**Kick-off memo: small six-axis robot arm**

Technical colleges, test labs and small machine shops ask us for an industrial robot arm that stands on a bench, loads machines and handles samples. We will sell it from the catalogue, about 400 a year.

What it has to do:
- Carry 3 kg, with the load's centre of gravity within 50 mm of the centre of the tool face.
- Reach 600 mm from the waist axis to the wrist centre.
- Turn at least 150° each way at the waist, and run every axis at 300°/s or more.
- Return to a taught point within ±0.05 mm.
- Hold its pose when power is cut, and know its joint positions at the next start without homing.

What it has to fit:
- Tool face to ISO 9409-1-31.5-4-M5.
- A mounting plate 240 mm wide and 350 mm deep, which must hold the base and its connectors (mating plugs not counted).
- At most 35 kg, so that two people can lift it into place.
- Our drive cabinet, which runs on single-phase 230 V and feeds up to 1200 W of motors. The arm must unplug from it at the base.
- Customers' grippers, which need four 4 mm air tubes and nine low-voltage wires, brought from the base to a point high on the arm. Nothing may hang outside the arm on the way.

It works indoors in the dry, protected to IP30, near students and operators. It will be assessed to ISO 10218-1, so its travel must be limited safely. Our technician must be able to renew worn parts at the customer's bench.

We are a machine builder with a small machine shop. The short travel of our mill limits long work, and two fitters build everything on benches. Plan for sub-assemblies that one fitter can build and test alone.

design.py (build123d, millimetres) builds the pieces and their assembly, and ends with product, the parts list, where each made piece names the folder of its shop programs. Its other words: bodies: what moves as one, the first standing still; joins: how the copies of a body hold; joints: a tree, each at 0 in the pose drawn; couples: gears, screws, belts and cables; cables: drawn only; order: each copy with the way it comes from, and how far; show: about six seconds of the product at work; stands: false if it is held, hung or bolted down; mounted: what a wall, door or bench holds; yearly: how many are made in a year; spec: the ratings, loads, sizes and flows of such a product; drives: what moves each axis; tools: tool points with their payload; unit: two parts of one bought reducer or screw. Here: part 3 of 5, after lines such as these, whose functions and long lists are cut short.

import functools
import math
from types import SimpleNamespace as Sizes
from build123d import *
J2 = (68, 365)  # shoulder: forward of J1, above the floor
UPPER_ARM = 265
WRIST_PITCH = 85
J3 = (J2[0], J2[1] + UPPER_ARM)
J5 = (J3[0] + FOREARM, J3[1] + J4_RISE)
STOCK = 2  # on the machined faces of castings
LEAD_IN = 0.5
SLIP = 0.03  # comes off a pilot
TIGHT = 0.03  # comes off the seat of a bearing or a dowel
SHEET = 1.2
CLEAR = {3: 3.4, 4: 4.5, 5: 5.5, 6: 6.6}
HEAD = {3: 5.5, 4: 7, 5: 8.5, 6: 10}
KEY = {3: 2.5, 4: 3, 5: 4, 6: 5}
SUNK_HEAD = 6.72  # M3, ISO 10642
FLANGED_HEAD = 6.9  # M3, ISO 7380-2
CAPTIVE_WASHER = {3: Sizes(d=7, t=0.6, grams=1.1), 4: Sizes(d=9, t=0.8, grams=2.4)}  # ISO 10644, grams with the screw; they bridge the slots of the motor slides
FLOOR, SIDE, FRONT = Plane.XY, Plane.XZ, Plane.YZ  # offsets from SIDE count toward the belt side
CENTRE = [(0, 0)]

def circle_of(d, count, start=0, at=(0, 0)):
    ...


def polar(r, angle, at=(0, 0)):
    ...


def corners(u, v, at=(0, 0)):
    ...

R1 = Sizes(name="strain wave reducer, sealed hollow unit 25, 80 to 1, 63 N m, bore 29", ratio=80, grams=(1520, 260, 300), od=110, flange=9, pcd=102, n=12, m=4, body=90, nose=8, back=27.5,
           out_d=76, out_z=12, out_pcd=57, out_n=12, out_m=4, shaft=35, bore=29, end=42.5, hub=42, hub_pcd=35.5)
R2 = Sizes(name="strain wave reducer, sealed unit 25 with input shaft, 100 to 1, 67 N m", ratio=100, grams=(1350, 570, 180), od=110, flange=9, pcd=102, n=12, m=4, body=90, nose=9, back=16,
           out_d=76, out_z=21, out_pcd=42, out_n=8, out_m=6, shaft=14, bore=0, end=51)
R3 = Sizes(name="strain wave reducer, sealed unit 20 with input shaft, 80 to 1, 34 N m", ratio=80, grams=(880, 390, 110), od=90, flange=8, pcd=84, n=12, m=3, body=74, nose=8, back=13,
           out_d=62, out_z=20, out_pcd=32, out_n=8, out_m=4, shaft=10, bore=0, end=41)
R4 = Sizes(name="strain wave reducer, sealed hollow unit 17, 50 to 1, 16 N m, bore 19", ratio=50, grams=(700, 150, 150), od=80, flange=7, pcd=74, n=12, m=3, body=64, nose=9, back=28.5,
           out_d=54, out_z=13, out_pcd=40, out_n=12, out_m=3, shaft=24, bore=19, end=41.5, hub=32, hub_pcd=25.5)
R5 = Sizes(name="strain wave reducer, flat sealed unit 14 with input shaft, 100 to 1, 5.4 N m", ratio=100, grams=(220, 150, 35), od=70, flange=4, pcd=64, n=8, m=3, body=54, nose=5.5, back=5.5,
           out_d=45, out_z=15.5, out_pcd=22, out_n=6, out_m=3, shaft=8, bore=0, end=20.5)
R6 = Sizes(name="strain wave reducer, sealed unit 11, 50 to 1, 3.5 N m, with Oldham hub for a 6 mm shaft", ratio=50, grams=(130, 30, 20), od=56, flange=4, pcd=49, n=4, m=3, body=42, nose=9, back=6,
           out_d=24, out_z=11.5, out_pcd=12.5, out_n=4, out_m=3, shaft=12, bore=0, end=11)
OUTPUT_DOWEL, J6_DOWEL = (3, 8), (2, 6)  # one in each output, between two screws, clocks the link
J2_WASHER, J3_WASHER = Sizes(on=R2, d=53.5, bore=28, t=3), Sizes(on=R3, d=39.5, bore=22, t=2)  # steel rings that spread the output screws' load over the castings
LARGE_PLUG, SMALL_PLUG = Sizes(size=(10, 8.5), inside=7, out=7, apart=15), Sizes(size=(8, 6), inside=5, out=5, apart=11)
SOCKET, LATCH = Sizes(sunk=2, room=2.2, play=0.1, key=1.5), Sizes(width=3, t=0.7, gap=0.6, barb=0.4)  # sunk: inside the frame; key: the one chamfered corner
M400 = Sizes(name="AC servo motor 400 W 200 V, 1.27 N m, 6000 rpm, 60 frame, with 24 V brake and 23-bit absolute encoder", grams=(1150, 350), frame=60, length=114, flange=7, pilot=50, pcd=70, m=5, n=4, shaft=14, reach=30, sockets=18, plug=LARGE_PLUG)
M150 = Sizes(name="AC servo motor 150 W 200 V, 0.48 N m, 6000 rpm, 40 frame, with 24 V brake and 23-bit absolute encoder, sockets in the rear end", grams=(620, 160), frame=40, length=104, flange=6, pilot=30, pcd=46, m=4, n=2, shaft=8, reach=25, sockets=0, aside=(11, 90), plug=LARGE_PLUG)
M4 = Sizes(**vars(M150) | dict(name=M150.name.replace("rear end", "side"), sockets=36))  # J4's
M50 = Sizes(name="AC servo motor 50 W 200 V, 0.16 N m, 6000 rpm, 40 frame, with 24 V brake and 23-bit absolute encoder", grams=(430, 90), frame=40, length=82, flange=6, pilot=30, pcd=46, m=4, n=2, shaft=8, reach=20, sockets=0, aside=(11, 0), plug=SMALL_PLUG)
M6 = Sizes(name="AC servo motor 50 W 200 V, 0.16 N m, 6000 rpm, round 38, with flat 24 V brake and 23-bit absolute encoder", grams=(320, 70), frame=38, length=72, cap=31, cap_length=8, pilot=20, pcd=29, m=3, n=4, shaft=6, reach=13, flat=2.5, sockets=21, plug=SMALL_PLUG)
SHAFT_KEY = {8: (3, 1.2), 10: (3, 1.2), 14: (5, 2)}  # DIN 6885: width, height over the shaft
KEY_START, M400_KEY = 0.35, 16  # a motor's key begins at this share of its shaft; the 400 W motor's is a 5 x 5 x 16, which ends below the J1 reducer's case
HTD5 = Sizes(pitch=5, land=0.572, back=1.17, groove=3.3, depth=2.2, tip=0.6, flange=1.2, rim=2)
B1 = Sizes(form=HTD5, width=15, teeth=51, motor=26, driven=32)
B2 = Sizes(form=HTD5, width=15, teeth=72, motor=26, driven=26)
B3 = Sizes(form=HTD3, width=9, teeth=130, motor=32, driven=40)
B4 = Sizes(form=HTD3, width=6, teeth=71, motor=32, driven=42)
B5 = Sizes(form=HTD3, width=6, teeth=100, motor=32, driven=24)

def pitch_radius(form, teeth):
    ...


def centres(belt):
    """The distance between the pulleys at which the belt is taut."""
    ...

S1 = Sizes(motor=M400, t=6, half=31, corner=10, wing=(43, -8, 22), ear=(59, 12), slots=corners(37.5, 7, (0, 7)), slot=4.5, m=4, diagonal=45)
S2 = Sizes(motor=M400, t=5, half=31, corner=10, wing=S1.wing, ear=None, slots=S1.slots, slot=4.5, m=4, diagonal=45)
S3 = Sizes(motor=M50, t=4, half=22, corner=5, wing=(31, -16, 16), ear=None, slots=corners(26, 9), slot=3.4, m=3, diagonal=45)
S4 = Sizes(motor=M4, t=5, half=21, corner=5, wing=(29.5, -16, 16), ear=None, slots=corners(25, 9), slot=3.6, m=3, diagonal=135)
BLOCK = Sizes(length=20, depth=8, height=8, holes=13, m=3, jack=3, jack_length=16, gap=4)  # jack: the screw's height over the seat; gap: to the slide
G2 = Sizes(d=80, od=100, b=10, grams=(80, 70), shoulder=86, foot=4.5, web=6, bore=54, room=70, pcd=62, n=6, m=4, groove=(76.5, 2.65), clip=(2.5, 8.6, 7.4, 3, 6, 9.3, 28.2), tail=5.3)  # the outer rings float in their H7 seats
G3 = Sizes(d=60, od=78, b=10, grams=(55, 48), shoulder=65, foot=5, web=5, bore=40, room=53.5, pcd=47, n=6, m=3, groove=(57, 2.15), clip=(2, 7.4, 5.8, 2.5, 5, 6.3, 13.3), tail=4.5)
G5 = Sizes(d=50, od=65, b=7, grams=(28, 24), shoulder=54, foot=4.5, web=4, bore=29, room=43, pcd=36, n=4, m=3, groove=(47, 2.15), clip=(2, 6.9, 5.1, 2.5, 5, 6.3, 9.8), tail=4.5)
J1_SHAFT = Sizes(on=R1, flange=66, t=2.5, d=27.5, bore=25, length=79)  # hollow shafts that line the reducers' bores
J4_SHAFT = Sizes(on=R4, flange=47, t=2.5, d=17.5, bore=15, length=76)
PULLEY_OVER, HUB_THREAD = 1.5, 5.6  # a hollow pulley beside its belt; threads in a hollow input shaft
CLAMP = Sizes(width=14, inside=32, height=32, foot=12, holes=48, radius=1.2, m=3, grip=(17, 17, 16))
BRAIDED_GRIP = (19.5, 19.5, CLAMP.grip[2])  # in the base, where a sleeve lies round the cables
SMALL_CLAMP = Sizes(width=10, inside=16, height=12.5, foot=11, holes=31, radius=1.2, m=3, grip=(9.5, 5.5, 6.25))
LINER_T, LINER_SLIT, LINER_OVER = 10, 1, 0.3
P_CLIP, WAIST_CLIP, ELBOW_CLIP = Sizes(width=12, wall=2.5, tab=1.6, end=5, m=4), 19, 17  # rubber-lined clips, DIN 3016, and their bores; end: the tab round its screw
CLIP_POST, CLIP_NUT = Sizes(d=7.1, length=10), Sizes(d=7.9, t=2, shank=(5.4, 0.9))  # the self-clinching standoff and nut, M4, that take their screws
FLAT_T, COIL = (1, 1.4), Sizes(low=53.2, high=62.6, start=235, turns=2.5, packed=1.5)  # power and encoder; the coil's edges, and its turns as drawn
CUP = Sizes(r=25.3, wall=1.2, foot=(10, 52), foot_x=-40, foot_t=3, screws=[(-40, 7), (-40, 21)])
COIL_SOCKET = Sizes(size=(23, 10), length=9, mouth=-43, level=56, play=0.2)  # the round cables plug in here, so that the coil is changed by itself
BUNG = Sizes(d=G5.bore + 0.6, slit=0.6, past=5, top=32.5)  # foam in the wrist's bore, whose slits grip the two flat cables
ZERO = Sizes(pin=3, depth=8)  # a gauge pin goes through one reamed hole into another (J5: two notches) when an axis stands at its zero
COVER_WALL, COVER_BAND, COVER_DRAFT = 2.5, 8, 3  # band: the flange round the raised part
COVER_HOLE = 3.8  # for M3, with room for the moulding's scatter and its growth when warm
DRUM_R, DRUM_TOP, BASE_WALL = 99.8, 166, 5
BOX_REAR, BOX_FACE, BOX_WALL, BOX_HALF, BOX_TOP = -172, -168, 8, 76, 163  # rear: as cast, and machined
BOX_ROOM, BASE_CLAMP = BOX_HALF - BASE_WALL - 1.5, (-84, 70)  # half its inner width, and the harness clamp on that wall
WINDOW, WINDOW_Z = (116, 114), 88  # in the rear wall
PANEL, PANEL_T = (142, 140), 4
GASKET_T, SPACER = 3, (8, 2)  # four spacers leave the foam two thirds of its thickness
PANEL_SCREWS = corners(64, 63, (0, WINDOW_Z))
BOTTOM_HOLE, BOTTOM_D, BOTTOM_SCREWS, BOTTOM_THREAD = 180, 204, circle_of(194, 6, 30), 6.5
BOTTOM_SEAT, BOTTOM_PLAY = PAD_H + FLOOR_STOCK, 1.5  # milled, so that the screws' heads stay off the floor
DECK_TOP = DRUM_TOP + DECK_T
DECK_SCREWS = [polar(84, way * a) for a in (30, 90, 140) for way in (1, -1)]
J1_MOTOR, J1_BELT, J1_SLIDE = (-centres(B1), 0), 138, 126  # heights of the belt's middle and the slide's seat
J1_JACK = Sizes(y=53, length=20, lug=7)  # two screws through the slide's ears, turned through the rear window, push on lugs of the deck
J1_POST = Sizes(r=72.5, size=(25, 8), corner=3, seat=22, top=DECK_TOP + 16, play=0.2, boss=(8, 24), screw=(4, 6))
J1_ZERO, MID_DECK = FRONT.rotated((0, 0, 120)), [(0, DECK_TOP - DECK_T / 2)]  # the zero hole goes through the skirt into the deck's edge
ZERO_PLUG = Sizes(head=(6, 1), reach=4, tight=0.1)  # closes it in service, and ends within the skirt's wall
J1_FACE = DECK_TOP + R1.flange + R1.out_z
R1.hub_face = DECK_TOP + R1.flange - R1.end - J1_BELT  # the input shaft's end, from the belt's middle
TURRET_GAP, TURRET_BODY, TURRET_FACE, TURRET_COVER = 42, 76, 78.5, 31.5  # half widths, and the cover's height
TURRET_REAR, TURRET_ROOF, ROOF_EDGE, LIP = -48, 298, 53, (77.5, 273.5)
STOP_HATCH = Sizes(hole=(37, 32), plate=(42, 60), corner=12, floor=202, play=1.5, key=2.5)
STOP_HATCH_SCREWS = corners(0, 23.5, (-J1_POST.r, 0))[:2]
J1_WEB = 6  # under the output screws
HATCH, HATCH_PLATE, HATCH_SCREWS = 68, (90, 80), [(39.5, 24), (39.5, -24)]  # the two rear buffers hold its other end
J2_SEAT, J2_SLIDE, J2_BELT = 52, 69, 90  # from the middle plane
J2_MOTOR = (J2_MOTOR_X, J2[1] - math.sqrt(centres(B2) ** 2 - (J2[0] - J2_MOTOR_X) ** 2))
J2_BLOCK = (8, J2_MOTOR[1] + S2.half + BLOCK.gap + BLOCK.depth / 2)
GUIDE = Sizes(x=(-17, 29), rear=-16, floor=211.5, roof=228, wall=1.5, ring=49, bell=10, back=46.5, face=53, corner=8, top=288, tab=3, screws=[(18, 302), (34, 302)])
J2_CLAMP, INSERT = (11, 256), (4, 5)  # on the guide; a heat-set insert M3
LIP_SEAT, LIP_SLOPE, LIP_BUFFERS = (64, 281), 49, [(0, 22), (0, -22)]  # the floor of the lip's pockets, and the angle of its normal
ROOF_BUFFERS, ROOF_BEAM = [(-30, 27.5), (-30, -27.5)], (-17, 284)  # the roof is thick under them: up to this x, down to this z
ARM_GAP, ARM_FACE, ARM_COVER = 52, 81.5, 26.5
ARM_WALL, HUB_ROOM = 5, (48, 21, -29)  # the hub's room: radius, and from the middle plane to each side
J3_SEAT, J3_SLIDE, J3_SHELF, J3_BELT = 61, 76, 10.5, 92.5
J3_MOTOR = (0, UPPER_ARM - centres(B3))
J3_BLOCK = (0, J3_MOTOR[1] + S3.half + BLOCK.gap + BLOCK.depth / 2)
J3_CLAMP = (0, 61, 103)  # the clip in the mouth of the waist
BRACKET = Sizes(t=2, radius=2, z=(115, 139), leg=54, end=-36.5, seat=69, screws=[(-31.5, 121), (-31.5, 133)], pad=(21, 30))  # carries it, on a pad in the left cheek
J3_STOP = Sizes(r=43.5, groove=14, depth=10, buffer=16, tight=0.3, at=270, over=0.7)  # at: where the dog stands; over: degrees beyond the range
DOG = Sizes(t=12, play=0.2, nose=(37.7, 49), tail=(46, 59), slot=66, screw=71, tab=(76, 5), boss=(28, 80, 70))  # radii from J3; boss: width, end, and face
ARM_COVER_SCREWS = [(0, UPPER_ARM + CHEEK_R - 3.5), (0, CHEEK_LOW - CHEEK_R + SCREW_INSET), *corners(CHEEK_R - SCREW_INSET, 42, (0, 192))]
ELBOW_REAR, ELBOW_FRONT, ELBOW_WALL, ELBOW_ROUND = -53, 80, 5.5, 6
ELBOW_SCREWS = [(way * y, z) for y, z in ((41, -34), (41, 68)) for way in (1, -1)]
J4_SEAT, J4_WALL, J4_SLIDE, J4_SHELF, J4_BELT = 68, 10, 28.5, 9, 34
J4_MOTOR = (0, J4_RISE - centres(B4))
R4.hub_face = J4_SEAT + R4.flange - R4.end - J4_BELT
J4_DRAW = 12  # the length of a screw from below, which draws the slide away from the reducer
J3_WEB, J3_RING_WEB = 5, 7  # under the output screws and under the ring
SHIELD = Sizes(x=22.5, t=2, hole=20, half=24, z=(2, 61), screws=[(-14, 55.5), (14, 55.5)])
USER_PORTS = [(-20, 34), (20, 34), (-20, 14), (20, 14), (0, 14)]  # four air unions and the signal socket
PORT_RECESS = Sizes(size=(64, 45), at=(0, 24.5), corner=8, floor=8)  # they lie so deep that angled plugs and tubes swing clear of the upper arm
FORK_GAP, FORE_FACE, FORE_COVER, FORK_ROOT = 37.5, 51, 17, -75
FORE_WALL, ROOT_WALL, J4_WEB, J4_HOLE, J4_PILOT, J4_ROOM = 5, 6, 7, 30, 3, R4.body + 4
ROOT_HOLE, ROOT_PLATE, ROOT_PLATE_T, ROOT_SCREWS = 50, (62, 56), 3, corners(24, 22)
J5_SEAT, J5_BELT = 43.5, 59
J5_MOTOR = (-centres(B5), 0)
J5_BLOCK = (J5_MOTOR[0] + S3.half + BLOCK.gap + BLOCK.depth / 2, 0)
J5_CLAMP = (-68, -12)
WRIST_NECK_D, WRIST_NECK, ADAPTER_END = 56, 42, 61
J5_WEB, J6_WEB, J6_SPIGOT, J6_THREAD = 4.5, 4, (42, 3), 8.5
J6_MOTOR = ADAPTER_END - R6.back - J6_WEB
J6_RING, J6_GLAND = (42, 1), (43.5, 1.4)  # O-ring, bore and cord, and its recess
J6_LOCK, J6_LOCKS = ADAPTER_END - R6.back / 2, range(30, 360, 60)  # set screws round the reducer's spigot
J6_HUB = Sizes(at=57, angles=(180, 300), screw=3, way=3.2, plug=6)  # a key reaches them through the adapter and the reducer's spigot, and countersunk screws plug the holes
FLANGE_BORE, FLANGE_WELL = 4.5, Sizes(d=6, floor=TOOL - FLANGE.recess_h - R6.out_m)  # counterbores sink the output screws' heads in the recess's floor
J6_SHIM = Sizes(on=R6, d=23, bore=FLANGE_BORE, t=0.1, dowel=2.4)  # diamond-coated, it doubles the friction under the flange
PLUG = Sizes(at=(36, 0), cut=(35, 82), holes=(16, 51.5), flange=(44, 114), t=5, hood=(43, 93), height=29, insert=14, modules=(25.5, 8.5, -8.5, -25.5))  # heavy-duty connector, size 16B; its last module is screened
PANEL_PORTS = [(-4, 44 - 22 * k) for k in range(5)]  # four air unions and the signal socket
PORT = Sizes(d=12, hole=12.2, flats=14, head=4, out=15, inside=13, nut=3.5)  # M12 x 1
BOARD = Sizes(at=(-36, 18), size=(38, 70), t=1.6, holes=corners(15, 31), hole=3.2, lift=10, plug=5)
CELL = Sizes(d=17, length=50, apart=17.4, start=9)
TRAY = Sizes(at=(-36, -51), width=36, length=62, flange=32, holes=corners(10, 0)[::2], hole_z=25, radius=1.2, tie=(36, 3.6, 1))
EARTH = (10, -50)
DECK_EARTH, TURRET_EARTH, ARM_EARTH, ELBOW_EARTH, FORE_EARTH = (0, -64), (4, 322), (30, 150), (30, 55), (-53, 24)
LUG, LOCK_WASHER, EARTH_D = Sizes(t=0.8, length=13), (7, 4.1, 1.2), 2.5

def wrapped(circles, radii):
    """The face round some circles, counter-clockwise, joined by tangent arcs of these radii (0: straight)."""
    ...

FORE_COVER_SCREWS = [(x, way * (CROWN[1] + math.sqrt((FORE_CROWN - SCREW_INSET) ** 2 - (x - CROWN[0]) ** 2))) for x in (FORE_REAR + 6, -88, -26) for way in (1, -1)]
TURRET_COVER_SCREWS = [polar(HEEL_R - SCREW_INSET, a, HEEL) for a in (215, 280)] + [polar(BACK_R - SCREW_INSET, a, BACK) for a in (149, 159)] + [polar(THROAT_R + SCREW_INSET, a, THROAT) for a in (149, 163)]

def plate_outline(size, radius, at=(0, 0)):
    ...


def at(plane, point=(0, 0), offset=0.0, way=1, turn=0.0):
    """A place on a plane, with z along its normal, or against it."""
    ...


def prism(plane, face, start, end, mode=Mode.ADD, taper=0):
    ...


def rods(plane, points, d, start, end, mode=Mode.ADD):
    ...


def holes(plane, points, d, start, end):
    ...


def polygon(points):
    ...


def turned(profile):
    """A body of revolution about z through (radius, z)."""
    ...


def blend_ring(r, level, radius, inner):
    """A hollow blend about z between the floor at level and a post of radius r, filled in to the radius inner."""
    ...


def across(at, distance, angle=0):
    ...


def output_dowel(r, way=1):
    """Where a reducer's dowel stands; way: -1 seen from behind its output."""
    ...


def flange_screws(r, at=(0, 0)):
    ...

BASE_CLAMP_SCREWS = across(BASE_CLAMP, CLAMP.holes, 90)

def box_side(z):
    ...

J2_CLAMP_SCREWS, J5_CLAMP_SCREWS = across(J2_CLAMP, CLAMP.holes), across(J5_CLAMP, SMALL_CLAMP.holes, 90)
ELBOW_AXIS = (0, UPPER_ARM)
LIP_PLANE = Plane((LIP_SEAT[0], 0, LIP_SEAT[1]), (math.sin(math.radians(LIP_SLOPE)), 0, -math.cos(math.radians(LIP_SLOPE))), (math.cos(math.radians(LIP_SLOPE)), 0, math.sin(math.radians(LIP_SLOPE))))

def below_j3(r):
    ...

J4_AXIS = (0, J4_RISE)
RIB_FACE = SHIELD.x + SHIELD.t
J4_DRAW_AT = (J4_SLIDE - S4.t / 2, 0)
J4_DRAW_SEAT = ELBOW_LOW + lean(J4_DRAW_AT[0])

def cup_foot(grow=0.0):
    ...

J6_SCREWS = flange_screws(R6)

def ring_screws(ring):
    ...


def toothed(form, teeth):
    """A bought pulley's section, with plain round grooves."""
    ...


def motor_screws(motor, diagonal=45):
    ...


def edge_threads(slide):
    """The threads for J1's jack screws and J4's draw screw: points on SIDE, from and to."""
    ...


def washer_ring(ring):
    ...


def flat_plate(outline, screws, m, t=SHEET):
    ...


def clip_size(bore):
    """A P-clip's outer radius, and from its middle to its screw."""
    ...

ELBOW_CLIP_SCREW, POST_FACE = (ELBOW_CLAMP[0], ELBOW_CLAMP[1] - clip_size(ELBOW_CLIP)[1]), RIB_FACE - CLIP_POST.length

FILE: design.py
WAIST_CLIP_SCREW, BRACKET_FACE = (J3_CLAMP[1], J3_CLAMP[2] + clip_size(WAIST_CLIP)[1]), J3_CLAMP[0] - clip_size(WAIST_CLIP)[0]


def make_j4_belt_shield():
    with BuildPart() as shield:
        add(flat_plate(plate_outline((2 * SHIELD.half, SHIELD.z[1] - SHIELD.z[0]), 1.5, (0, sum(SHIELD.z) / 2)), SHIELD.screws, 4, SHIELD.t))
        holes(FLOOR, [J4_AXIS], SHIELD.hole, 0, SHIELD.t)
        holes(FLOOR, [ELBOW_CLIP_SCREW], CLIP_POST.d, 0, SHIELD.t)
    return shield.part


PANEL_HOLES = [(y, z - WINDOW_Z) for y, z in PANEL_SCREWS]
PLUG_SCREWS = corners(*PLUG.holes, PLUG.at)
BOARD_POSTS = [(BOARD.at[0] + u, BOARD.at[1] + v) for u, v in BOARD.holes]
TRAY_SCREWS = [(TRAY.at[0] + u, TRAY.at[1] + TRAY.hole_z) for u, _ in TRAY.holes]


def make_connector_plate():  # z points into the box
    with BuildPart() as plate:
        add(flat_plate(plate_outline(PANEL, 6), PANEL_HOLES, 4, PANEL_T))
        prism(FLOOR, plate_outline(PLUG.cut, 2, PLUG.at), 0, PANEL_T, Mode.SUBTRACT)
        holes(FLOOR, PANEL_PORTS, PORT.hole, 0, PANEL_T)
        holes(FLOOR, PLUG_SCREWS + [EARTH], 4, 0, PANEL_T)
        holes(FLOOR, BOARD_POSTS + TRAY_SCREWS, 3, 0, PANEL_T)
    return plate.part


def make_connector_gasket():
    with BuildPart() as gasket:
        prism(FLOOR, plate_outline(PANEL, 6), 0, GASKET_T)
        holes(FLOOR, PANEL_HOLES, SPACER[0], 0, GASKET_T)
        prism(FLOOR, plate_outline(WINDOW, 8), 0, GASKET_T, Mode.SUBTRACT)
    return gasket.part


def bent_strip(points, radius, t=SHEET):
    """The section of a strip of sheet along its middle line."""
    with BuildSketch() as section:
        with BuildLine():
            FilletPolyline(*points, radius=radius + t / 2)
            offset(amount=t / 2, side=Side.BOTH, kind=Kind.ARC)
        make_face()
        for end, before in ((points[0], points[1]), (points[-1], points[-2])):  # square ends
            way = (Vector(end) - Vector(before)).normalized()
            with Locations(Vector(end) + way * t):
                Rectangle(2 * t, 2 * t, mode=Mode.SUBTRACT)
    return section.face()


def make_waist_clip_bracket():  # from J2
    x, y = BRACKET_FACE - BRACKET.t / 2, BRACKET.seat + BRACKET.t / 2
    with BuildPart() as bracket:
        prism(FLOOR, bent_strip([(BRACKET.end, y), (x, y), (x, BRACKET.leg)], BRACKET.radius, BRACKET.t), *BRACKET.z)
        holes(SIDE, BRACKET.screws, CLEAR[3], -BRACKET.seat, -BRACKET.seat - BRACKET.t)
        holes(FRONT, [WAIST_CLIP_SCREW], CLIP_NUT.shank[0], BRACKET_FACE, BRACKET_FACE - BRACKET.t)
    return bracket.part


def saddle(clamp):
    leg, low, high = (clamp.inside + SHEET) / 2, SHEET / 2, clamp.height + SHEET / 2
    half = [(leg, high), (leg, low), (leg + SHEET / 2 + clamp.foot, low)]
    with BuildPart() as strap:
        prism(SIDE, bent_strip([(-x, z) for x, z in half[::-1]] + half, clamp.radius), -clamp.width / 2, clamp.width / 2)
        holes(FLOOR, across((0, 0), clamp.holes), CLEAR[clamp.m], 0, SHEET)
    return strap.part


def make_harness_clamp():
    return saddle(CLAMP)


def make_wrist_cable_clamp():
    return saddle(SMALL_CLAMP)


def clamp_liner(clamp, grip):
    """Slit, so that it opens to go round the cables; y = 0 lies on the clamp's seat."""
    wide, high, level = grip
    with BuildPart() as pad:
        with BuildSketch():
            RectangleRounded(clamp.inside + LINER_OVER, clamp.height + LINER_OVER, clamp.radius, align=(Align.CENTER, Align.MIN))
            with Locations((0, level)):
                Circle(high / 2, mode=Mode.SUBTRACT) if wide == high else SlotOverall(wide, high, mode=Mode.SUBTRACT)
            Rectangle(LINER_SLIT, level, align=(Align.CENTER, Align.MIN), mode=Mode.SUBTRACT)
        extrude(amount=LINER_T)
    return pad.part


def make_clamp_liner():
    return clamp_liner(CLAMP, CLAMP.grip)


def make_base_clamp_liner():
    return clamp_liner(CLAMP, BRAIDED_GRIP)


def make_wrist_clamp_liner():
    return clamp_liner(SMALL_CLAMP, SMALL_CLAMP.grip)


def make_wrist_cable_bung():
    with BuildPart() as bung:
        with BuildSketch():
            Circle(BUNG.d / 2)
            with Locations(*across((BUNG.d / 2 - BUNG.past, 0), SMALL_PLUG.apart, 90)):
                Rectangle(BUNG.d, BUNG.slit, mode=Mode.SUBTRACT)
        extrude(amount=LINER_T)
    return bung.part


def make_battery_tray():  # the flange lies on z = 0, the shelf on y = 0
    with BuildPart() as tray:
        prism(FRONT, bent_strip([(TRAY.flange, SHEET / 2), (SHEET / 2, SHEET / 2), (SHEET / 2, TRAY.length)], TRAY.radius), -TRAY.width / 2, TRAY.width / 2)
        holes(FLOOR, [(u, TRAY.hole_z) for u, _ in TRAY.holes], CLEAR[3], 0, SHEET)
    return tray.part


def make_junction_board():
    with BuildPart() as board:
        Box(*BOARD.size, BOARD.t, align=(Align.CENTER, Align.CENTER, Align.MIN))
        holes(FLOOR, BOARD.holes, BOARD.hole, 0, BOARD.t)
    return board.part


# ================================================================ sintered nylon
def make_j1_harness_guide():  # from the floor under J1
    g, (left, right), low, high = GUIDE, GUIDE.x, GUIDE.floor - GUIDE.wall, GUIDE.roof + GUIDE.wall
    flange, cheek, bore, half = J1_FACE + J1_WEB + J1_SHAFT.t, TURRET_GAP + G2.b, J1_SHAFT.bore / 2 - 0.25, CLAMP.holes / 2 + 5
    knee, tab_top = g.roof + g.corner + 4, g.screws[0][1] + 5
    with BuildSketch() as duct:  # open toward the left
        Polygon((g.rear + g.wall, g.floor), (g.face + 1, g.floor), (g.face + 1, knee), (g.face, knee), (g.face, g.roof), (g.rear + g.wall, g.roof), align=None)
        fillet([v for v in duct.vertices() if math.dist((v.X, v.Y), (g.face, g.roof)) < 0.01], g.corner)
    with BuildSketch() as upright:
        Polygon((left, high), (right, high), (J2_CLAMP[0] + half, J2_CLAMP[1] - 10), (J2_CLAMP[0] + half, J2_CLAMP[1] + 7), (g.screws[1][0] + 5, g.top), (g.screws[0][0] - 5, g.top),
                (J2_CLAMP[0] - half, J2_CLAMP[1] + 7), (J2_CLAMP[0] - half, J2_CLAMP[1] - 10), align=None)
    with BuildPart() as guide:
        rods(FLOOR, CENTRE, g.ring, flange, g.floor)  # the output screws' heads centre it
        prism(FRONT, polygon([(g.rear, low), (g.face, low), (g.face, high), (g.rear, high)]), left, right)
        prism(SIDE, upright.face(), -g.back, -g.face)
        prism(SIDE, plate_outline((g.screws[1][0] - g.screws[0][0] + 10, tab_top - g.top + 10), 4.9, ((g.screws[0][0] + g.screws[1][0]) / 2, (tab_top + g.top - 10) / 2)), -cheek, -cheek - g.tab)
        prism(FRONT, duct.face(), left + g.wall, right - g.wall, Mode.SUBTRACT)
        with BuildPart(mode=Mode.SUBTRACT):
            add(at(FLOOR, offset=g.floor, way=-1) * blend_ring(bore, 0, g.bell, 0))
            prism(FLOOR, polygon([(left + g.wall, g.rear + g.wall), (right, g.rear + g.wall), (right, g.face), (left + g.wall, g.face)]), flange, g.floor, Mode.INTERSECT)
        holes(SIDE, J2_CLAMP_SCREWS, INSERT[0], -g.back, -g.face)
        holes(SIDE, g.screws, COVER_HOLE, -cheek, -cheek - g.tab)
    return guide.part


def coil_socket_face(grow=0.0):
    return plate_outline([v + 2 * grow for v in COIL_SOCKET.size[::-1]], 0.5 + grow, (COIL_SOCKET.level + 1, J5_CLAMP[1]))


def make_j5_coil_cup():  # from J5
    floor, top, s = FORK_GAP + G5.b, COIL.high + CUP.wall, COIL_SOCKET
    wide, back = s.size[0] + 2 * (s.play + CUP.wall), s.mouth + s.length
    with BuildPart() as cup:
        prism(SIDE, cup_foot(), -floor, -floor - CUP.foot_t)
        prism(SIDE, plate_outline((s.length - 0.5, wide), 1, (s.mouth + s.length / 2 - 0.25, J5_CLAMP[1])), -floor - CUP.foot_t, -top)  # holds the socket
        prism(SIDE, plate_outline((-10 - s.mouth, wide), 1, (s.mouth / 2 - 5, J5_CLAMP[1])), -COIL.low, -top)
        rods(SIDE, CENTRE, 2 * (CUP.r + CUP.wall), -COIL.low, -top)
        holes(SIDE, CENTRE, 2 * CUP.r, -COIL.low, -COIL.high)
        prism(SIDE, plate_outline((-10 - back - CUP.wall, s.size[0] - 3), 1, (back / 2 - 5 - CUP.wall / 2, J5_CLAMP[1])), -COIL.low, -COIL.high, Mode.SUBTRACT)  # the flat cables' way in
        prism(FRONT, coil_socket_face(s.play), s.mouth, back, Mode.SUBTRACT)
        holes(SIDE, CUP.screws, CLEAR[3], -floor, -floor - CUP.foot_t)
    return cup.part


# ================================================================ bought pieces, modelled simply
GAP, END_GAP = 0.45, 0.3  # between the fixed and the turning parts of a unit
HUB_LEVEL = J6_HUB.at - ADAPTER_END - R6.flange


def shaft_key(d, start, end, mode=Mode.ADD, play=0.0):
    width, height = SHAFT_KEY[d]
    prism(FLOOR, Pos(d / 4 + (height + play) / 2, 0) * Face.make_rect(d / 2 + height + play, width + play), start, end, mode)


def hub_holes(d, end):
    for angle in J6_HUB.angles:
        holes(FRONT.rotated((0, 0, angle)), [(0, HUB_LEVEL)], d, 0, end)


def reducer_housing(r):
    rear, body = -r.flange - r.back, (r.body - SLIP) / 2
    with BuildPart() as case:
        add(turned([(r.shaft / 2 + GAP, rear), (body - 0.8, rear), (body, rear + 0.8), (body, -r.flange), (r.od / 2, -r.flange), (r.od / 2, 0), (body, 0), (body, r.nose - 0.8), (body - 0.8, r.nose),
                    (r.out_d / 2 + GAP, r.nose), (r.out_d / 2 + GAP, 2), (r.shaft / 2 + GAP, 2), (r.shaft / 2 + GAP, END_GAP), (0.33 * r.body + GAP, END_GAP), (0.33 * r.body + GAP, 0.6 * rear - END_GAP), (r.shaft / 2 + GAP, 0.6 * rear - END_GAP)]))
        holes(FLOOR, flange_screws(r), CLEAR[r.m], -r.flange, 0)
        if r is R6:
            hub_holes(J6_HUB.way, r.od)
    return case.part


def output_thread(r):
    return min(2 * r.out_m + 1.5, r.out_z - 3.3)


def dowel_of(r):
    """A reducer's dowel, and its place on the output."""
    return J6_DOWEL if r is R6 else OUTPUT_DOWEL, output_dowel(r, 1 if r.bore or r is R6 else -1)


def reducer_output(r):
    inner, outer = r.shaft / 2 + GAP if r.bore else 0, (r.out_d - SLIP) / 2
    with BuildPart() as disc:
        add(turned([(inner, 2 + END_GAP), (outer, 2 + END_GAP), (outer, r.out_z - LEAD_IN), (outer - LEAD_IN, r.out_z), (inner, r.out_z)]))
        holes(FLOOR, circle_of(r.out_pcd, r.out_n), r.out_m, r.out_z, r.out_z - output_thread(r))
        (d, length), place = dowel_of(r)
        holes(FLOOR, [place], d - TIGHT / 2, r.out_z, r.out_z - length / 2)
    return disc.part


def reducer_input(r):
    rear = -r.flange - r.back
    with BuildPart() as shaft:
        rods(FLOOR, CENTRE, r.shaft - 0.02, -r.end, r.out_z - 1 if r.bore else 1.8)
        rods(FLOOR, CENTRE, 0.66 * r.body, 0.6 * rear, 0)  # the wave generator
        if r.bore:
            hub = (r.hub - SLIP) / 2
            add(turned([(0, -r.end), (hub - LEAD_IN, -r.end), (hub, LEAD_IN - r.end), (hub, rear - 0.4), (0, rear - 0.4)]))
            holes(FLOOR, CENTRE, r.bore, -r.end, r.out_z)
            holes(FLOOR, circle_of(r.hub_pcd, 6), 3, -r.end, HUB_THREAD - r.end)
        elif r is R6:
            holes(FLOOR, CENTRE, M6.shaft, -r.end, 0)
            hub_holes(3, r.shaft)
        else:
            shaft_key(r.shaft, -r.end + 1, rear - 2)
    return shaft.part


def motor_sockets(m):
    """The mouths of the power-and-brake socket and the encoder socket; z points out of them, and y to the latch."""
    if not m.sockets:
        return [Plane((*polar(way * m.plug.apart / 2, m.aside[1] + 90, polar(*m.aside)), -m.length), polar(-way, m.aside[1]), (0, 0, -1)) for way in (1, -1)]
    return [Plane((0, m.frame / 2 - SOCKET.sunk, m.sockets - m.length + way * m.plug.apart / 2), (-way, 0, 0), (0, 1, 0)) for way in (1, -1)]


def motor_plugs(m):
    """The size and the keyed side of each plug."""
    return (m.plug, 1), (SMALL_PLUG, -1)


def plug_section(plug, key, play=0.0):
    u, v = (size / 2 + play for size in plug.size)
    return polygon([(key * x, y) for x, y in ((-u, -v), (u - SOCKET.key, -v), (u, SOCKET.key - v), (u, v), (-u, v))][::key])


def motor_plug(plug, key):  # z = 0 is the socket's mouth
    face, root = plug.size[1] / 2, -plug.inside
    under, back = face + LATCH.gap, face + LATCH.gap + LATCH.t
    latch = [(face, root), (back, root), (back, -2.5), (back + LATCH.barb, -1.3), (back + LATCH.barb, -1), (back, -1), (back, plug.out - 1), (under, plug.out - 1), (under, root + 1), (face, root + 1)]
    with BuildPart() as body:
        prism(FLOOR, plug_section(plug, key), root, plug.out)
        prism(FRONT, polygon(latch), -LATCH.width / 2, LATCH.width / 2)
    return body.part


def motor_socket(plane, plug, key):
    face, play = plug.size[1] / 2, SOCKET.play
    back = face + LATCH.gap + LATCH.t + play
    channel = [(0, -plug.inside), (back, -plug.inside), (back, -3), (back + LATCH.barb, -3), (back + LATCH.barb, play - 1), (back, play - 1), (back, 0), (0, 0)]
    prism(plane, plug_section(plug, key, play), 0, -plug.inside, Mode.SUBTRACT)
    prism(Plane(plane.origin, plane.y_dir, plane.x_dir), polygon(channel), -LATCH.width / 2 - play, LATCH.width / 2 + play, Mode.SUBTRACT)
    prism(plane, plate_outline([size + 2 * SOCKET.room for size in plug.size], 1), 0, SOCKET.sunk + 1, Mode.SUBTRACT)


COIL_MOUTHS = [Plane((COIL_SOCKET.mouth, COIL_SOCKET.level, J5_CLAMP[1] + way * SMALL_PLUG.apart / 2), (0, 0, 1), (-1, 0, 0)) for way in (-1, 1)]


def make_coil_socket():  # from J5
    with BuildPart() as body:
        prism(FRONT, coil_socket_face(), COIL_SOCKET.mouth, COIL_SOCKET.mouth + COIL_SOCKET.length)
        for plane, key in zip(COIL_MOUTHS, (1, -1)):
            motor_socket(plane, SMALL_PLUG, key)
    return body.part


def rotor_profile(m, gap=0.0):
    shaft, magnets, rear = (m.shaft - 0.02) / 2 + gap, 0.22 * m.frame + gap, -0.52 * m.length - gap
    return [(0, m.reach), (shaft, m.reach), (shaft, gap - 12), (magnets, gap - 12), (magnets, rear), (shaft, rear), (shaft, 5 - m.length - gap), (0, 5 - m.length - gap)]


def motor_case(m):
    with BuildPart() as case:
        if m is M6:
            rods(FLOOR, CENTRE, m.frame, 0, m.cap_length - m.length)
            rods(FLOOR, CENTRE, m.cap, 0, -m.length)
            holes(FLOOR, circle_of(m.pcd, m.n), m.m, 0, -7)
        else:
            with BuildSketch(mode=Mode.PRIVATE) as flange:
                Rectangle(m.frame, m.frame)
                Circle(m.pcd / 2 + m.m, mode=Mode.INTERSECT)
            with BuildSketch(mode=Mode.PRIVATE) as body:
                Rectangle(m.frame, m.frame)
                Circle(m.pcd / 2, mode=Mode.INTERSECT)
                with Locations(*circle_of(m.pcd, 4, 45)):
                    Circle(HEAD[m.m] / 2 + 0.6, mode=Mode.SUBTRACT)
            prism(FLOOR, flange.face(), 0, -m.flange)
            prism(FLOOR, body.face(), -m.flange, -m.length)
            holes(FLOOR, motor_screws(m), CLEAR[m.m], 0, -m.flange)
        for joint in (0.6, 0.82):  # winding, brake, encoder
            add(turned([(r, -joint * m.length + z) for r, z in ((m.frame / 2 - 0.8, 0), (m.frame, 0), (m.frame, 0.6), (m.frame / 2 - 0.8, 0.6))]), mode=Mode.SUBTRACT)
        rods(FLOOR, CENTRE, m.pilot - SLIP, 0, 2.5)
        for plane, (plug, key) in zip(motor_sockets(m), motor_plugs(m)):
            motor_socket(plane, plug, key)
        add(turned(rotor_profile(m, END_GAP)), mode=Mode.SUBTRACT)
    return case.part


def motor_rotor(m):
    with BuildPart() as rotor:
        add(turned(rotor_profile(m)))
        if m is M6:
            prism(FLOOR, Pos(m.flat + 1, 0) * Face.make_rect(2, m.shaft), 3, m.reach, Mode.SUBTRACT)
        else:
            start = KEY_START * m.reach
            shaft_key(m.shaft, start, start + M400_KEY if m is M400 else m.reach - 1)
    return rotor.part


def set_screw_of(belt):
    return (4, 6) if belt.form is HTD5 else (3, 4)


def keyed_pulley(belt, teeth, bore, flanged=True):
    form, face = belt.form, belt.width / 2 + 0.5
    with BuildPart() as pulley:
        prism(FLOOR, toothed(form, teeth), -face, face)
        for way in (1, -1) * flanged:
            rods(FLOOR, CENTRE, 2 * (pitch_radius(form, teeth) + form.rim), way * face, way * (face + form.flange))
        holes(FLOOR, CENTRE, bore, -belt.width, belt.width)
        shaft_key(bore, -belt.width, belt.width, Mode.SUBTRACT, 0.02)
        holes(FRONT, CENTRE, set_screw_of(belt)[0], bore / 2, teeth * form.pitch)
    return pulley.part


def on_belt(belt, s, h):
    """The point s along the belt, clockwise from the top of the motor's pulley, and h outside the pitch line; the reducer lies along +x."""
    r1, r2, c = pitch_radius(belt.form, belt.motor), pitch_radius(belt.form, belt.driven), centres(belt)
    a = math.asin((r1 - r2) / c)
    run, wrap = c * math.cos(a), r2 * (math.pi - 2 * a)
    if s < run:
        return (r1 + h) * math.sin(a) + s * math.cos(a), (r1 + h) * math.cos(a) - s * math.sin(a)
    if s < run + wrap:
        return polar(r2 + h, math.degrees(math.pi / 2 - a - (s - run) / r2), (c, 0))
    if s < 2 * run + wrap:
        return c + (r2 + h) * math.sin(a) - (s - run - wrap) * math.cos(a), -(r2 + h) * math.cos(a) - (s - run - wrap) * math.sin(a)
    return polar(r1 + h, math.degrees(a - math.pi / 2 - (s - 2 * run - wrap) / r1))


def phases(belt):
    """How far the motor's and the reducer's pulley are turned to mesh with the belt."""
    pitch, c = belt.form.pitch, centres(belt)
    x1, y1 = on_belt(belt, (belt.teeth - 2.5) * pitch, 0)
    x2, y2 = on_belt(belt, (math.ceil(c / pitch) + 2.5) * pitch, 0)
    return math.degrees(math.atan2(y1, x1)) % (360 / belt.motor), math.degrees(math.atan2(y2, x2 - c)) % (360 / belt.driven)


def timing_belt(belt):
    form = belt.form
    half = [(0.42 * form.groove, -form.land), (0.42 * form.groove, -form.land - 0.5 * form.depth), (0.17 * form.groove, -form.land - 0.9 * form.depth)]
    tooth = [(-u, h) for u, h in half] + half[::-1]
    inside = [on_belt(belt, (k + 0.5) * form.pitch + u, h) for k in range(belt.teeth) for u, h in tooth]
    back = wrapped([(0, 0, pitch_radius(form, belt.motor) + form.back), (centres(belt), 0, pitch_radius(form, belt.driven) + form.back)], [0, 0])
    with BuildPart() as band:
        prism(FLOOR, Face(back.outer_wire(), [Wire.make_polygon(inside)]), -belt.width / 2, belt.width / 2)
    return band.part


def bearing_race(ring, outer):
    """A ring with its half of the recessed seal."""
    way, face, middle, land = (-1 if outer else 1), (ring.od if outer else ring.d) / 2, (ring.d + ring.od) / 4, 0.135 * (ring.od - ring.d)
    half = [(face, 0.4), (face + way * 0.4, 0), (face + way * land, 0), (face + way * land, 0.4), (middle - way * 0.2, 0.4), (middle - way * 0.2, 0.3 * ring.b), (middle - way * 0.2 + land / 2, 0.4 * ring.b)]
    with BuildPart() as race:
        add(turned(half + [(r, ring.b - z) for r, z in half[::-1]]))
    return race.part


def circlip(ring):
    (t, lug, back, hole, wide, gap, _), inner = ring.clip, ring.groove[0] / 2
    aside = gap / 2 + wide / 2
    with BuildPart() as clip:
        with BuildSketch() as flat:
            with Locations((0, 0.2 * back)):
                Circle(inner + 0.8 * back)
            with Locations((-aside, -0.6 * inner), (aside, -0.6 * inner)):
                Rectangle(wide, inner + lug, align=(Align.CENTER, Align.MAX))
            Circle(inner + lug, mode=Mode.INTERSECT)
            Circle(inner, mode=Mode.SUBTRACT)
            Rectangle(gap, inner + 2 * lug, align=(Align.CENTER, Align.MAX), mode=Mode.SUBTRACT)
            fillet(flat.vertices(), 0.15 * back)
            down = math.sqrt((inner + lug - hole) ** 2 - aside**2)
            with Locations((-aside, -down), (aside, -down)):
                Circle(hole / 2, mode=Mode.SUBTRACT)
        extrude(amount=t)
    return clip.part


@functools.cache
def screw(standard, m, length):
    """ISO4762 cap, ISO10644 cap with a captive washer, ISO7380 button, ISO7380-2 flanged button, ISO10642 countersunk or ISO4026 set screw."""
    if standard == "ISO10644":
        return washer_screw(m, length)
    r = m / 2
    head = {"ISO4762": [(HEAD[m] / 2, 0), (HEAD[m] / 2, 0.9 * m), (HEAD[m] / 2 - 0.08 * m, m)], "ISO7380": [(0.95 * m, 0), (0.95 * m, 0.08 * m), (0.85 * m, 0.24 * m), (0.62 * m, 0.44 * m), (0.4 * m, 0.55 * m)],
            "ISO7380-2": [(FLANGED_HEAD / 2, 0), (FLANGED_HEAD / 2, 0.15 * m), (0.85 * m, 0.24 * m), (0.62 * m, 0.44 * m), (0.4 * m, 0.55 * m)], "ISO10642": [(SUNK_HEAD / 2, 0)], "ISO4026": []}[standard]
    top, key = head[-1][1] if head else 0, {"ISO4762": KEY[m], "ISO4026": r}.get(standard, r + 0.5)
    with BuildPart() as bolt:
        add(turned([(0, -length), (0.77 * r, -length), (r, 0.12 * m - length), (r, r - SUNK_HEAD / 2 if standard == "ISO10642" else 0), *head, (0, top)]))
        with BuildSketch(FLOOR.offset(top)):
            RegularPolygon(key / 2, 6, major_radius=False)
        extrude(amount=-0.42 * m, mode=Mode.SUBTRACT)
    return bolt.part


def washer_screw(m, length):
    with BuildPart() as bolt:
        add(screw("ISO4762", m, length))
        rods(FLOOR, CENTRE, CAPTIVE_WASHER[m].d, 0, -CAPTIVE_WASHER[m].t)
    return bolt.part


def dowel(d, length):
    with BuildPart() as pin:
        add(turned([(0, 0), (0.4 * d, 0), (d / 2, 0.1 * d), (d / 2, length - 0.1 * d), (0.4 * d, length), (0, length)]))
    return pin.part


def stud_buffer(buffer):
    with BuildPart() as body:
        rods(FLOOR, CENTRE, buffer.d, 0, buffer.h)
        fillet(body.faces().sort_by(Axis.Z)[-1].edges(), 1)
        rods(FLOOR, CENTRE, buffer.m, 0, -buffer.stud)
    return body.part


def make_j3_stop_buffer():
    with BuildPart() as buffer:
        rods(FLOOR, CENTRE, J3_STOP.buffer, 0, J3_STOP.depth)
    return buffer.part


def make_o_ring():
    with BuildPart() as ring:
        Torus((J6_RING[0] + J6_RING[1]) / 2, J6_RING[1] / 2)
    return ring.part


def make_j6_friction_shim():
    with BuildPart() as shim:
        add(washer_ring(J6_SHIM))
        holes(FLOOR, [output_dowel(R6)], J6_SHIM.dowel, 0, J6_SHIM.t)
    return shim.part


def make_j1_zero_plug():  # z = 0 lies on the skirt
    with BuildPart() as plug:
        rods(FLOOR, CENTRE, ZERO_PLUG.head[0], 0, ZERO_PLUG.head[1])
        rods(FLOOR, CENTRE, ZERO.pin + ZERO_PLUG.tight, 0, -ZERO_PLUG.reach)
    return plug.part


def make_main_connector():
    with BuildPart() as plug:
        prism(FLOOR, plate_outline(PLUG.flange, 4), 0, PLUG.t)
        prism(FLOOR, plate_outline(PLUG.hood, 5), 0, PLUG.height)
        prism(FLOOR, plate_outline((PLUG.cut[0] - 1, PLUG.cut[1] - 4), 2), 0, -PLUG.insert)
        prism(FLOOR, plate_outline((PLUG.cut[0] - 1, PLUG.cut[1] - 4), 2), PLUG.height, PLUG.height - 8, Mode.SUBTRACT)
        holes(FLOOR, [(4.8 * (u - 2.5), v + way * 3) for u in range(6) for v in PLUG.modules[:3] for way in (1, -1)], 2, PLUG.height - 8, PLUG.height - 14)
        holes(FLOOR, [(4 * (u - 2), PLUG.modules[3] + 2.5 * (v - 1.5)) for u in range(5) for v in range(4)], 1, PLUG.height - 8, PLUG.height - 14)
        holes(FLOOR, corners(*PLUG.holes), CLEAR[4], 0, PLUG.t)
        rods(FRONT, [(v, PLUG.height - 10) for v in (-30, 30)], 5, -PLUG.hood[0] / 2 - 3, PLUG.hood[0] / 2 + 3)  # pins for the hood's levers
    return plug.part


def hexagon(flats):
    return Face(Wire.make_polygon(circle_of(flats / math.cos(math.pi / 6), 6)))


def panel_port(air):
    with BuildPart() as port:
        prism(FLOOR, hexagon(PORT.flats), 0, PORT.head)
        rods(FLOOR, CENTRE, PORT.d, -PORT.inside, PORT.head)
        rods(FLOOR, CENTRE, PORT.d - 2 * air, PORT.head, PORT.out)
        if air:
            holes(FLOOR, CENTRE, 4, -PORT.inside, PORT.out)
        else:
            holes(FLOOR, circle_of(6, 9), 0.9, PORT.out - 5, PORT.out)
    return port.part


def make_panel_nut():
    with BuildPart() as nut:
        prism(FLOOR, hexagon(PORT.flats), 0, PORT.nut)
        holes(FLOOR, CENTRE, PORT.d, 0, PORT.nut)
    return nut.part


def make_standoff():
    with BuildPart() as post:
        prism(FLOOR, hexagon(5.5), 0, BOARD.lift)
        rods(FLOOR, CENTRE, 3, 0, -4)
        holes(FLOOR, CENTRE, 3, BOARD.lift, BOARD.lift - 6)
    return post.part


def make_cell():
    with BuildPart() as cell:
        rods(FLOOR, CENTRE, CELL.d, 0, CELL.length)
        fillet(cell.edges().filter_by(GeomType.CIRCLE), 1)
    return cell.part


def make_cable_tie():
    def loop(grow):
        low, high = (TRAY.width / 2 - 0.1, 0.1, 0.1 + grow), (CELL.apart / 2, SHEET + CELL.d / 2, CELL.d / 2 + grow)
        return wrapped([(low[0] + 0.1, *low[1:]), high, (-high[0], *high[1:]), (-low[0] - 0.1, *low[1:])], [0, 0, 0, 0])

    with BuildPart() as tie:
        prism(FLOOR, loop(TRAY.tie[2]), 0, TRAY.tie[1])
        prism(FLOOR, Pos(0, SHEET + CELL.d + 2.5) * Face.make_rect(6, 4), -0.7, TRAY.tie[1] + 0.7)
        prism(FLOOR, loop(0), -1, TRAY.tie[1] + 1, Mode.SUBTRACT)
    return tie.part


def make_earth_lug():
    with BuildPart() as lug:
        prism(FLOOR, wrapped([(0, 0, 4), (0, 10, 2)], [0, 0]), 0, LUG.t)
        rods(SIDE, [(0, 2)], 4, -7, -LUG.length)
        holes(FLOOR, CENTRE, 4.3, 0, LUG.t)
    return lug.part


def washer(d, bore, t, gap=0.0):
    with BuildPart() as ring:
        rods(FLOOR, CENTRE, d, 0, t)
        holes(FLOOR, CENTRE, bore, 0, t)
        if gap:
            Box(d, gap, t, align=(Align.MIN, Align.CENTER, Align.MIN), mode=Mode.SUBTRACT)
    return ring.part


def heat_set_insert():
    with BuildPart() as insert:
        rods(FLOOR, CENTRE, INSERT[0], 0, -INSERT[1])
        holes(FLOOR, CENTRE, 3, 0, -INSERT[1])
    return insert.part


def clinch_nut():
    with BuildPart() as nut:
        rods(FLOOR, CENTRE, CLIP_NUT.d, 0, CLIP_NUT.t)
        rods(FLOOR, CENTRE, CLIP_NUT.shank[0], 0, -CLIP_NUT.shank[1])
        holes(FLOOR, CENTRE, P_CLIP.m, -CLIP_NUT.shank[1], CLIP_NUT.t)
    return nut.part

def p_clip(bore):  # its screw on z, the cables along y
    outer, reach = clip_size(bore)
    with BuildPart() as clip:
        with BuildSketch(SIDE):
            with Locations((-reach, 0)):
                Rectangle(reach + P_CLIP.end, P_CLIP.tab, align=Align.MIN)
            with Locations((-reach, outer)):
                Circle(outer)
                Circle(bore / 2, mode=Mode.SUBTRACT)
        extrude(amount=P_CLIP.width / 2, both=True)
        holes(FLOOR, CENTRE, CLEAR[P_CLIP.m], 0, P_CLIP.tab)
    return clip.part


def make_lock_nut():  # ISO 10511 M3
    with BuildPart() as nut:
        prism(FLOOR, hexagon(5.5), 0, 2.4)
        add(turned([(0, 2.4), (2.6, 2.4), (2.6, 3.6), (2.2, 4), (0, 4)]))
        holes(FLOOR, CENTRE, 3, 0, 4)
    return nut.part


# ================================================================ places
def spots(frame, points, z=0.0, way=1, plane=FLOOR):
    return [frame * at(plane, p, z, way) for p in points]


GROUND = Location()
ARM, ELBOW, FORE = (Pos(x, 0, z) for x, z in (J2, J3, J5))
WRIST = FORE * Rot(0, WRIST_PITCH - 90, 0)
TOOL_AXIS = WRIST * Rot(180, 0, 0)
PANEL_AT = at(FRONT, (0, WINDOW_Z), BOX_FACE - SPACER[1] - PANEL_T)
TRAY_AT, BOARD_AT = PANEL_AT * Pos(*TRAY.at, PANEL_T), PANEL_AT * Pos(*BOARD.at, PANEL_T + BOARD.lift)
LUG_AT = [PANEL_AT * Pos(*EARTH, PANEL_T), at(FLOOR, DECK_EARTH, DRUM_TOP - STOCK, -1, -90), at(SIDE, TURRET_EARTH, -TURRET_GAP - G2.b, -1), ARM * at(SIDE, ARM_EARTH, -ARM_GAP - G3.b, -1),
          ELBOW * at(FRONT, ELBOW_EARTH, RIB_FACE, -1), FORE * at(SIDE, FORE_EARTH, -FORK_GAP - G5.b, -1)]
CELL_AT = spots(TRAY_AT, across((0, SHEET + CELL.d / 2), CELL.apart), CELL.start)
PLUG_AT = PANEL_AT * at(FLOOR, PLUG.at, 0, -1)
PORT_AT = spots(PANEL_AT, PANEL_PORTS, 0, -1) + spots(ELBOW, USER_PORTS, ELBOW_REAR - PORT_RECESS.floor, -1, FRONT)
NUT_AT = [place * at(FLOOR, offset=-t, way=-1) for place, t in zip(PORT_AT, [PANEL_T] * 5 + [COVER_WALL] * 5)]
RING_AT = {2: at(SIDE, J2, -TURRET_GAP, -1), 3: ELBOW * at(SIDE, offset=-ARM_GAP, way=-1), 5: WRIST * at(SIDE, offset=-FORK_GAP, way=-1)}
CLAMP_AT = [at(SIDE, J2_CLAMP, -GUIDE.face, -1), at(SIDE, BASE_CLAMP, -BOX_ROOM, 1, 90), FORE * at(SIDE, J5_CLAMP, -FORK_GAP - G5.b, -1, 90)]
CLIP_AT = [ARM * at(FRONT, WAIST_CLIP_SCREW, BRACKET_FACE, 1, 90), ELBOW * at(FRONT, ELBOW_CLIP_SCREW, POST_FACE, -1, 90)]
COIL_PLUG_AT = [FORE * plane.location for plane in COIL_MOUTHS]
LINER_AT = [place * at(SIDE, offset=-LINER_T / 2) for place in CLAMP_AT]
DOG_AT = ARM * Plane((DOG.t / 2, 0, UPPER_ARM), (0, 0, -1), (-1, 0, 0)).location
J2_BUFFER_AT = spots(LIP_PLANE.location, LIP_BUFFERS) + spots(GROUND, ROOF_BUFFERS, TURRET_ROOF + SHEET)


def belt_drive(link, plane, reducer, motor, belt, slide, axis, motor_at, seat_z, slide_z, belt_z, sockets, slots, block=None):
    """The places of a joint's motor, slide, pulleys, belt and reducer. A hollow reducer faces away from its motor, whose slide lies under its seat."""
    hollow = bool(reducer.bore)
    face, (first, second) = slide_z - slide.t * hollow, phases(belt)
    middle = link * at(plane, motor_at, belt_z, turn=math.degrees(math.atan2(axis[1] - motor_at[1], axis[0] - motor_at[0])))
    pulley, driven = middle * Rot(0, 0, first), middle * Pos(centres(belt), 0, 0) * Rot(0, 0, second)
    origin = seat_z + reducer.flange * hollow
    d = Sizes(reducer=reducer, motor=motor, size=belt, plate=slide, belt=middle, pulley=pulley, driven=driven, rotor=pulley * Pos(0, 0, face - belt_z), case=link * at(plane, motor_at, face, turn=sockets),
              slide=link * at(plane, motor_at, face, turn=slots), unit=link * at(plane, axis, origin, 1 if hollow else -1), input=driven * at(FLOOR, offset=origin - belt_z, way=1 if hollow else -1))
    if block:
        d.block = link * at(plane, block, slide_z, turn=slots)
    return d


D1 = belt_drive(GROUND, FLOOR, R1, M400, B1, S1, (0, 0), J1_MOTOR, DECK_TOP, J1_SLIDE, J1_BELT, 0, -90)
D2 = belt_drive(GROUND, SIDE, R2, M400, B2, S2, J2, J2_MOTOR, J2_SEAT, J2_SLIDE, J2_BELT, 90, 0, J2_BLOCK)
D3 = belt_drive(ARM, SIDE, R3, M150, B3, S3, ELBOW_AXIS, J3_MOTOR, J3_SEAT, J3_SLIDE, J3_BELT, 0, 0, J3_BLOCK)
D4 = belt_drive(ELBOW, FRONT, R4, M4, B4, S4, J4_AXIS, J4_MOTOR, J4_SEAT, J4_SLIDE, J4_BELT, -90, 0)
D5 = belt_drive(FORE, SIDE, R5, M50, B5, S3, (0, 0), J5_MOTOR, J5_SEAT, J5_SEAT, J5_BELT, 90, -90, J5_BLOCK)
D6 = Sizes(reducer=R6, motor=M6, case=TOOL_AXIS * at(FLOOR, offset=J6_MOTOR, turn=180), rotor=TOOL_AXIS * at(FLOOR, offset=J6_MOTOR, turn=J6_HUB.angles[0]), unit=TOOL_AXIS * Pos(0, 0, ADAPTER_END + R6.flange))
DRIVES = dict(enumerate((D1, D2, D3, D4, D5, D6), 1))
for d in DRIVES.values():
    d.output = WRIST * FORE.inverse() * d.unit if d is D5 else d.unit
    d.plugs = [d.case * plane.location for plane in motor_sockets(d.motor)]
    d.dowel = d.output * Pos(*dowel_of(d.reducer)[1], d.reducer.out_z - dowel_of(d.reducer)[0][1] / 2)
J2_CAST_WEB = J2_SEAT - R2.out_z - HUB_ROOM[1]
LOCK_AT = [TOOL_AXIS * Rot(0, 0, angle) * Pos(0, 0, J6_LOCK) for angle in J6_LOCKS]
HUB_AT = [TOOL_AXIS * Rot(0, 0, angle) * Pos(0, 0, J6_HUB.at) for angle in J6_HUB.angles]
LINKS = ["base", "turret", "upper arm", "elbow", "forearm", "wrist", "flange"]
CAP, WASHERED, BUTTON, FLANGED, SUNK, GRUB = "ISO4762", "ISO10644", "ISO7380", "ISO7380-2", "ISO10642", "ISO4026"
SCREWS = {}  # name: standard, thread, length, and each copy's body and place
# Cap screws are class 12.9, and all but the earth screws take thread locker. On steel: M3 2 N m, M4 5 N m, M6 15 N m; with their heads on aluminium: M3 1.5 N m, M4 3.5 N m, M5 6 N m, M6 10 N m.
# The slides' screws are class 10.9, with captive hardened washers: M3 1.5 N m, M4 3.5 N m.
# The ABS covers and the nylon pieces take flanged heads at 0.2 N m, with a dry nylon patch and no liquid locker, which would craze ABS.


def fasten(name, standard, m, length, body, places):
    SCREWS.setdefault(name, Sizes(standard=standard, m=m, length=length, copies=[])).copies += [(body, place) for place in places]


for n, flange_screw, output_screw, web in ((1, 20, 16, J1_WEB + J1_SHAFT.t), (2, 18, 25, J2_CAST_WEB + J2_WASHER.t), (3, 16, 16, J3_WEB + J3_WASHER.t), (4, 16, 16, J4_WEB + J4_SHAFT.t), (5, 10, 10, J5_WEB)):
    d, r, link = DRIVES[n], DRIVES[n].reducer, LINKS[n - 1]
    hollow, lift = bool(r.bore), CAPTIVE_WASHER[d.plate.m].t
    fasten(f"J{n} reducer screw", CAP, r.m, flange_screw, link, spots(d.unit, flange_screws(r), *((0, 1) if hollow else (-r.flange, -1))))
    fasten(f"J{n} output screw", CAP, r.out_m, output_screw, LINKS[n], spots(d.output, circle_of(r.out_pcd, r.out_n), r.out_z + web))
    fasten(f"J{n} motor screw", CAP, d.motor.m, (d.motor.flange + d.plate.t) // 2 * 2, link, spots(d.case, motor_screws(d.motor), -d.motor.flange, -1))
    fasten(f"J{n} slide screw", WASHERED, d.plate.m, 2 * d.plate.m + (d.plate.t + hollow) // 2 * 2, link, spots(d.slide, d.plate.slots, *((-lift, -1) if hollow else (d.plate.t + lift, 1))))
    m, length = set_screw_of(d.size)
    for place, shaft, body in [(d.pulley, d.motor.shaft, f"J{n} rotor")] + [(d.driven, r.shaft, f"J{n} input")] * (not hollow):
        fasten(f"J{n} set screw", GRUB, m, length, body, [place * at(FRONT, offset=shaft / 2 + SHAFT_KEY[shaft][1] + length)])
    if hollow:
        grip = r.hub_face + d.size.width / 2 + PULLEY_OVER
        fasten(f"J{n} pulley screw", CAP, 3, 2 * round((grip + 4.6) / 2), f"J{n} input", spots(d.driven, circle_of(r.hub_pcd, 6), r.hub_face - grip, -1))
    else:
        fasten(f"J{n} block screw", CAP, 3, 14, link, spots(d.block, across((0, 0), BLOCK.holes), BLOCK.height))
        fasten(f"J{n} jack screw", GRUB, BLOCK.m, BLOCK.jack_length, link, [d.block * at(SIDE, (0, BLOCK.jack), BLOCK.depth / 2 + BLOCK.gap - BLOCK.jack_length, -1)])
fasten("J1 jack screw", GRUB, 3, J1_JACK.length, "base", spots(D1.slide, edge_threads(S1)[0][0], J1_JACK.length - S1.wing[2] - BLOCK.gap, 1, SIDE))
fasten("J4 draw screw", SUNK, 3, J4_DRAW, "elbow", spots(ELBOW, [J4_DRAW_AT], J4_DRAW_SEAT, -1))
fasten("J1 post screw", GRUB, *J1_POST.screw, "base", [at(FRONT, MID_DECK[0], -J1_POST.r - J1_POST.size[0] / 2 - J1_POST.screw[1], -1)])
fasten("J3 dog screw", CAP, 4, 12, "upper arm", [ARM * at(SIDE, below_j3(DOG.screw), DOG.boss[2] + DOG.tab[1])])
fasten("Shield screw", CAP, 4, 10, "elbow", spots(ELBOW, SHIELD.screws, SHIELD.x, -1, FRONT))
for n, ring, length in ((2, G2, 14), (3, G3, 12), (5, G5, 10)):
    fasten(f"J{n} ring screw", CAP, ring.m, length, LINKS[n], spots(RING_AT[n], ring_screws(ring), ring.web - ring.foot))
for way in (1, -1):
    fasten("Turret cover screw", FLANGED, 3, 8, "turret", spots(GROUND, TURRET_COVER_SCREWS, way * (TURRET_FACE + COVER_WALL), way, SIDE))
    fasten("Upper arm cover screw", FLANGED, 3, 8, "upper arm", spots(ARM, ARM_COVER_SCREWS, way * (ARM_FACE + COVER_WALL), way, SIDE))
    fasten("Forearm cover screw", FLANGED, 3, 8, "forearm", spots(FORE, FORE_COVER_SCREWS, way * (FORE_FACE + COVER_WALL), way, SIDE))
fasten("Elbow cover screw", FLANGED, 3, 8, "elbow", spots(ELBOW, ELBOW_SCREWS, ELBOW_REAR - COVER_WALL, -1, FRONT))
fasten("J6 reducer screw", CAP, R6.m, 30, "wrist", spots(D6.unit, J6_SCREWS))
fasten("J6 lock screw", GRUB, 3, 6, "wrist", [place * at(FRONT, offset=(R6.body - SLIP) / 2 + 6) for place in LOCK_AT])
fasten("J6 set screw", GRUB, 3, J6_HUB.screw, "J6 rotor", [place * at(FRONT, offset=tip + J6_HUB.screw) for place, tip in zip(HUB_AT, (M6.flat, M6.shaft / 2 - 0.01))])
fasten("J6 plug screw", SUNK, 3, J6_HUB.plug, "wrist", [place * at(FRONT, offset=WRIST_NECK_D / 2) for place in HUB_AT])
fasten("J6 motor screw", SUNK, M6.m, 10, "wrist", spots(D6.case, circle_of(M6.pcd, M6.n), J6_WEB))
fasten("J6 output screw", CAP, R6.out_m, 8, "flange", spots(TOOL_AXIS, circle_of(R6.out_pcd, R6.out_n), FLANGE_WELL.floor))
fasten("Deck screw", CAP, 6, 20, "base", spots(GROUND, DECK_SCREWS, DECK_TOP))
fasten("Bottom plate screw", BUTTON, 3, 6, "base", spots(GROUND, BOTTOM_SCREWS, BOTTOM_SEAT - SHEET, -1))
fasten("Hatch screw", BUTTON, 3, 6, "turret", spots(GROUND, HATCH_SCREWS, TURRET_ROOF + SHEET) + spots(GROUND, STOP_HATCH_SCREWS, STOP_HATCH.floor + SHEET))
fasten("Fork plate screw", BUTTON, 3, 8, "forearm", spots(FORE, ROOT_SCREWS, FORK_ROOT + ROOT_PLATE_T, 1, FRONT))
fasten("Guide screw", FLANGED, 3, 10, "turret", spots(GROUND, GUIDE.screws, -TURRET_GAP - G2.b - GUIDE.tab, -1, SIDE))
fasten("Harness clamp screw", CAP, CLAMP.m, 6, "turret", spots(CLAMP_AT[0], across((0, 0), CLAMP.holes), SHEET))
fasten("Bracket screw", CAP, 3, 8, "upper arm", spots(ARM, BRACKET.screws, -BRACKET.seat - BRACKET.t, -1, SIDE))
fasten("Waist clip screw", CAP, P_CLIP.m, 6, "upper arm", spots(CLIP_AT[0], CENTRE, P_CLIP.tab))
fasten("Elbow clip screw", CAP, P_CLIP.m, 8, "elbow", spots(CLIP_AT[1], CENTRE, P_CLIP.tab))
fasten("Wrist clamp screw", CAP, SMALL_CLAMP.m, 8, "forearm", spots(CLAMP_AT[2], across((0, 0), SMALL_CLAMP.holes), SHEET))
fasten("Cup screw", FLANGED, 3, 8, "forearm", spots(FORE, CUP.screws, -FORK_GAP - G5.b - CUP.foot_t, -1, SIDE))
fasten("Base clamp screw", SUNK, CLAMP.m, 12, "base", [at(SIDE, (x, z), -box_side(z), -1) for x, z in BASE_CLAMP_SCREWS])
fasten("Connector plate screw", CAP, 4, 14, "base", spots(PANEL_AT, PANEL_HOLES, 0, -1))
fasten("Connector screw", CAP, 4, 10, "base", spots(PANEL_AT, PLUG_SCREWS, -PLUG.t, -1))
fasten("Tray screw", BUTTON, 3, 5, "base", spots(PANEL_AT, TRAY_SCREWS, PANEL_T + SHEET))
fasten("Board screw", BUTTON, 3, 6, "base", spots(BOARD_AT, BOARD.holes, BOARD.t))
fasten("Earth screw", CAP, 4, 6, "base", spots(LUG_AT[0], CENTRE, LUG.t + LOCK_WASHER[2]))
for place, body in zip(LUG_AT[1:], LINKS):
    fasten("Casting earth screw", CAP, 4, 8, body, spots(place, CENTRE, LUG.t + LOCK_WASHER[2]))


def screws(name):
    s = SCREWS[name]
    return [place * screw(s.standard, s.m, s.length) for _, place in s.copies]


# ================================================================ harness
CABLE_D, THICK_D, BEND, DUCT_BEND, TRUNK_BEND, LOOP_BEND = 4, 5.5, 3.2, 21, 22, 26  # THICK_D: to the 400 W motors; BEND: in diameters


def bends(corners_, radius):
    """Stations (body, point, direction) along straight runs between (body, point), with round bends."""
    bodies, points = [body for body, _ in corners_], [Vector(p) for _, p in corners_]
    ways = [(b - a).normalized() for a, b in zip(points, points[1:])]
    stations = [(bodies[0], points[0], ways[0])]
    for body, p, before, after in zip(bodies[1:], points[1:], ways, ways[1:]):
        half = math.radians(before.get_angle(after)) / 2
        reach = radius * math.tan(half)
        stations += [(body, p - before * reach, before), (body, p + after * reach, after)]
    return stations + [(bodies[-1], points[-1], ways[-1])]
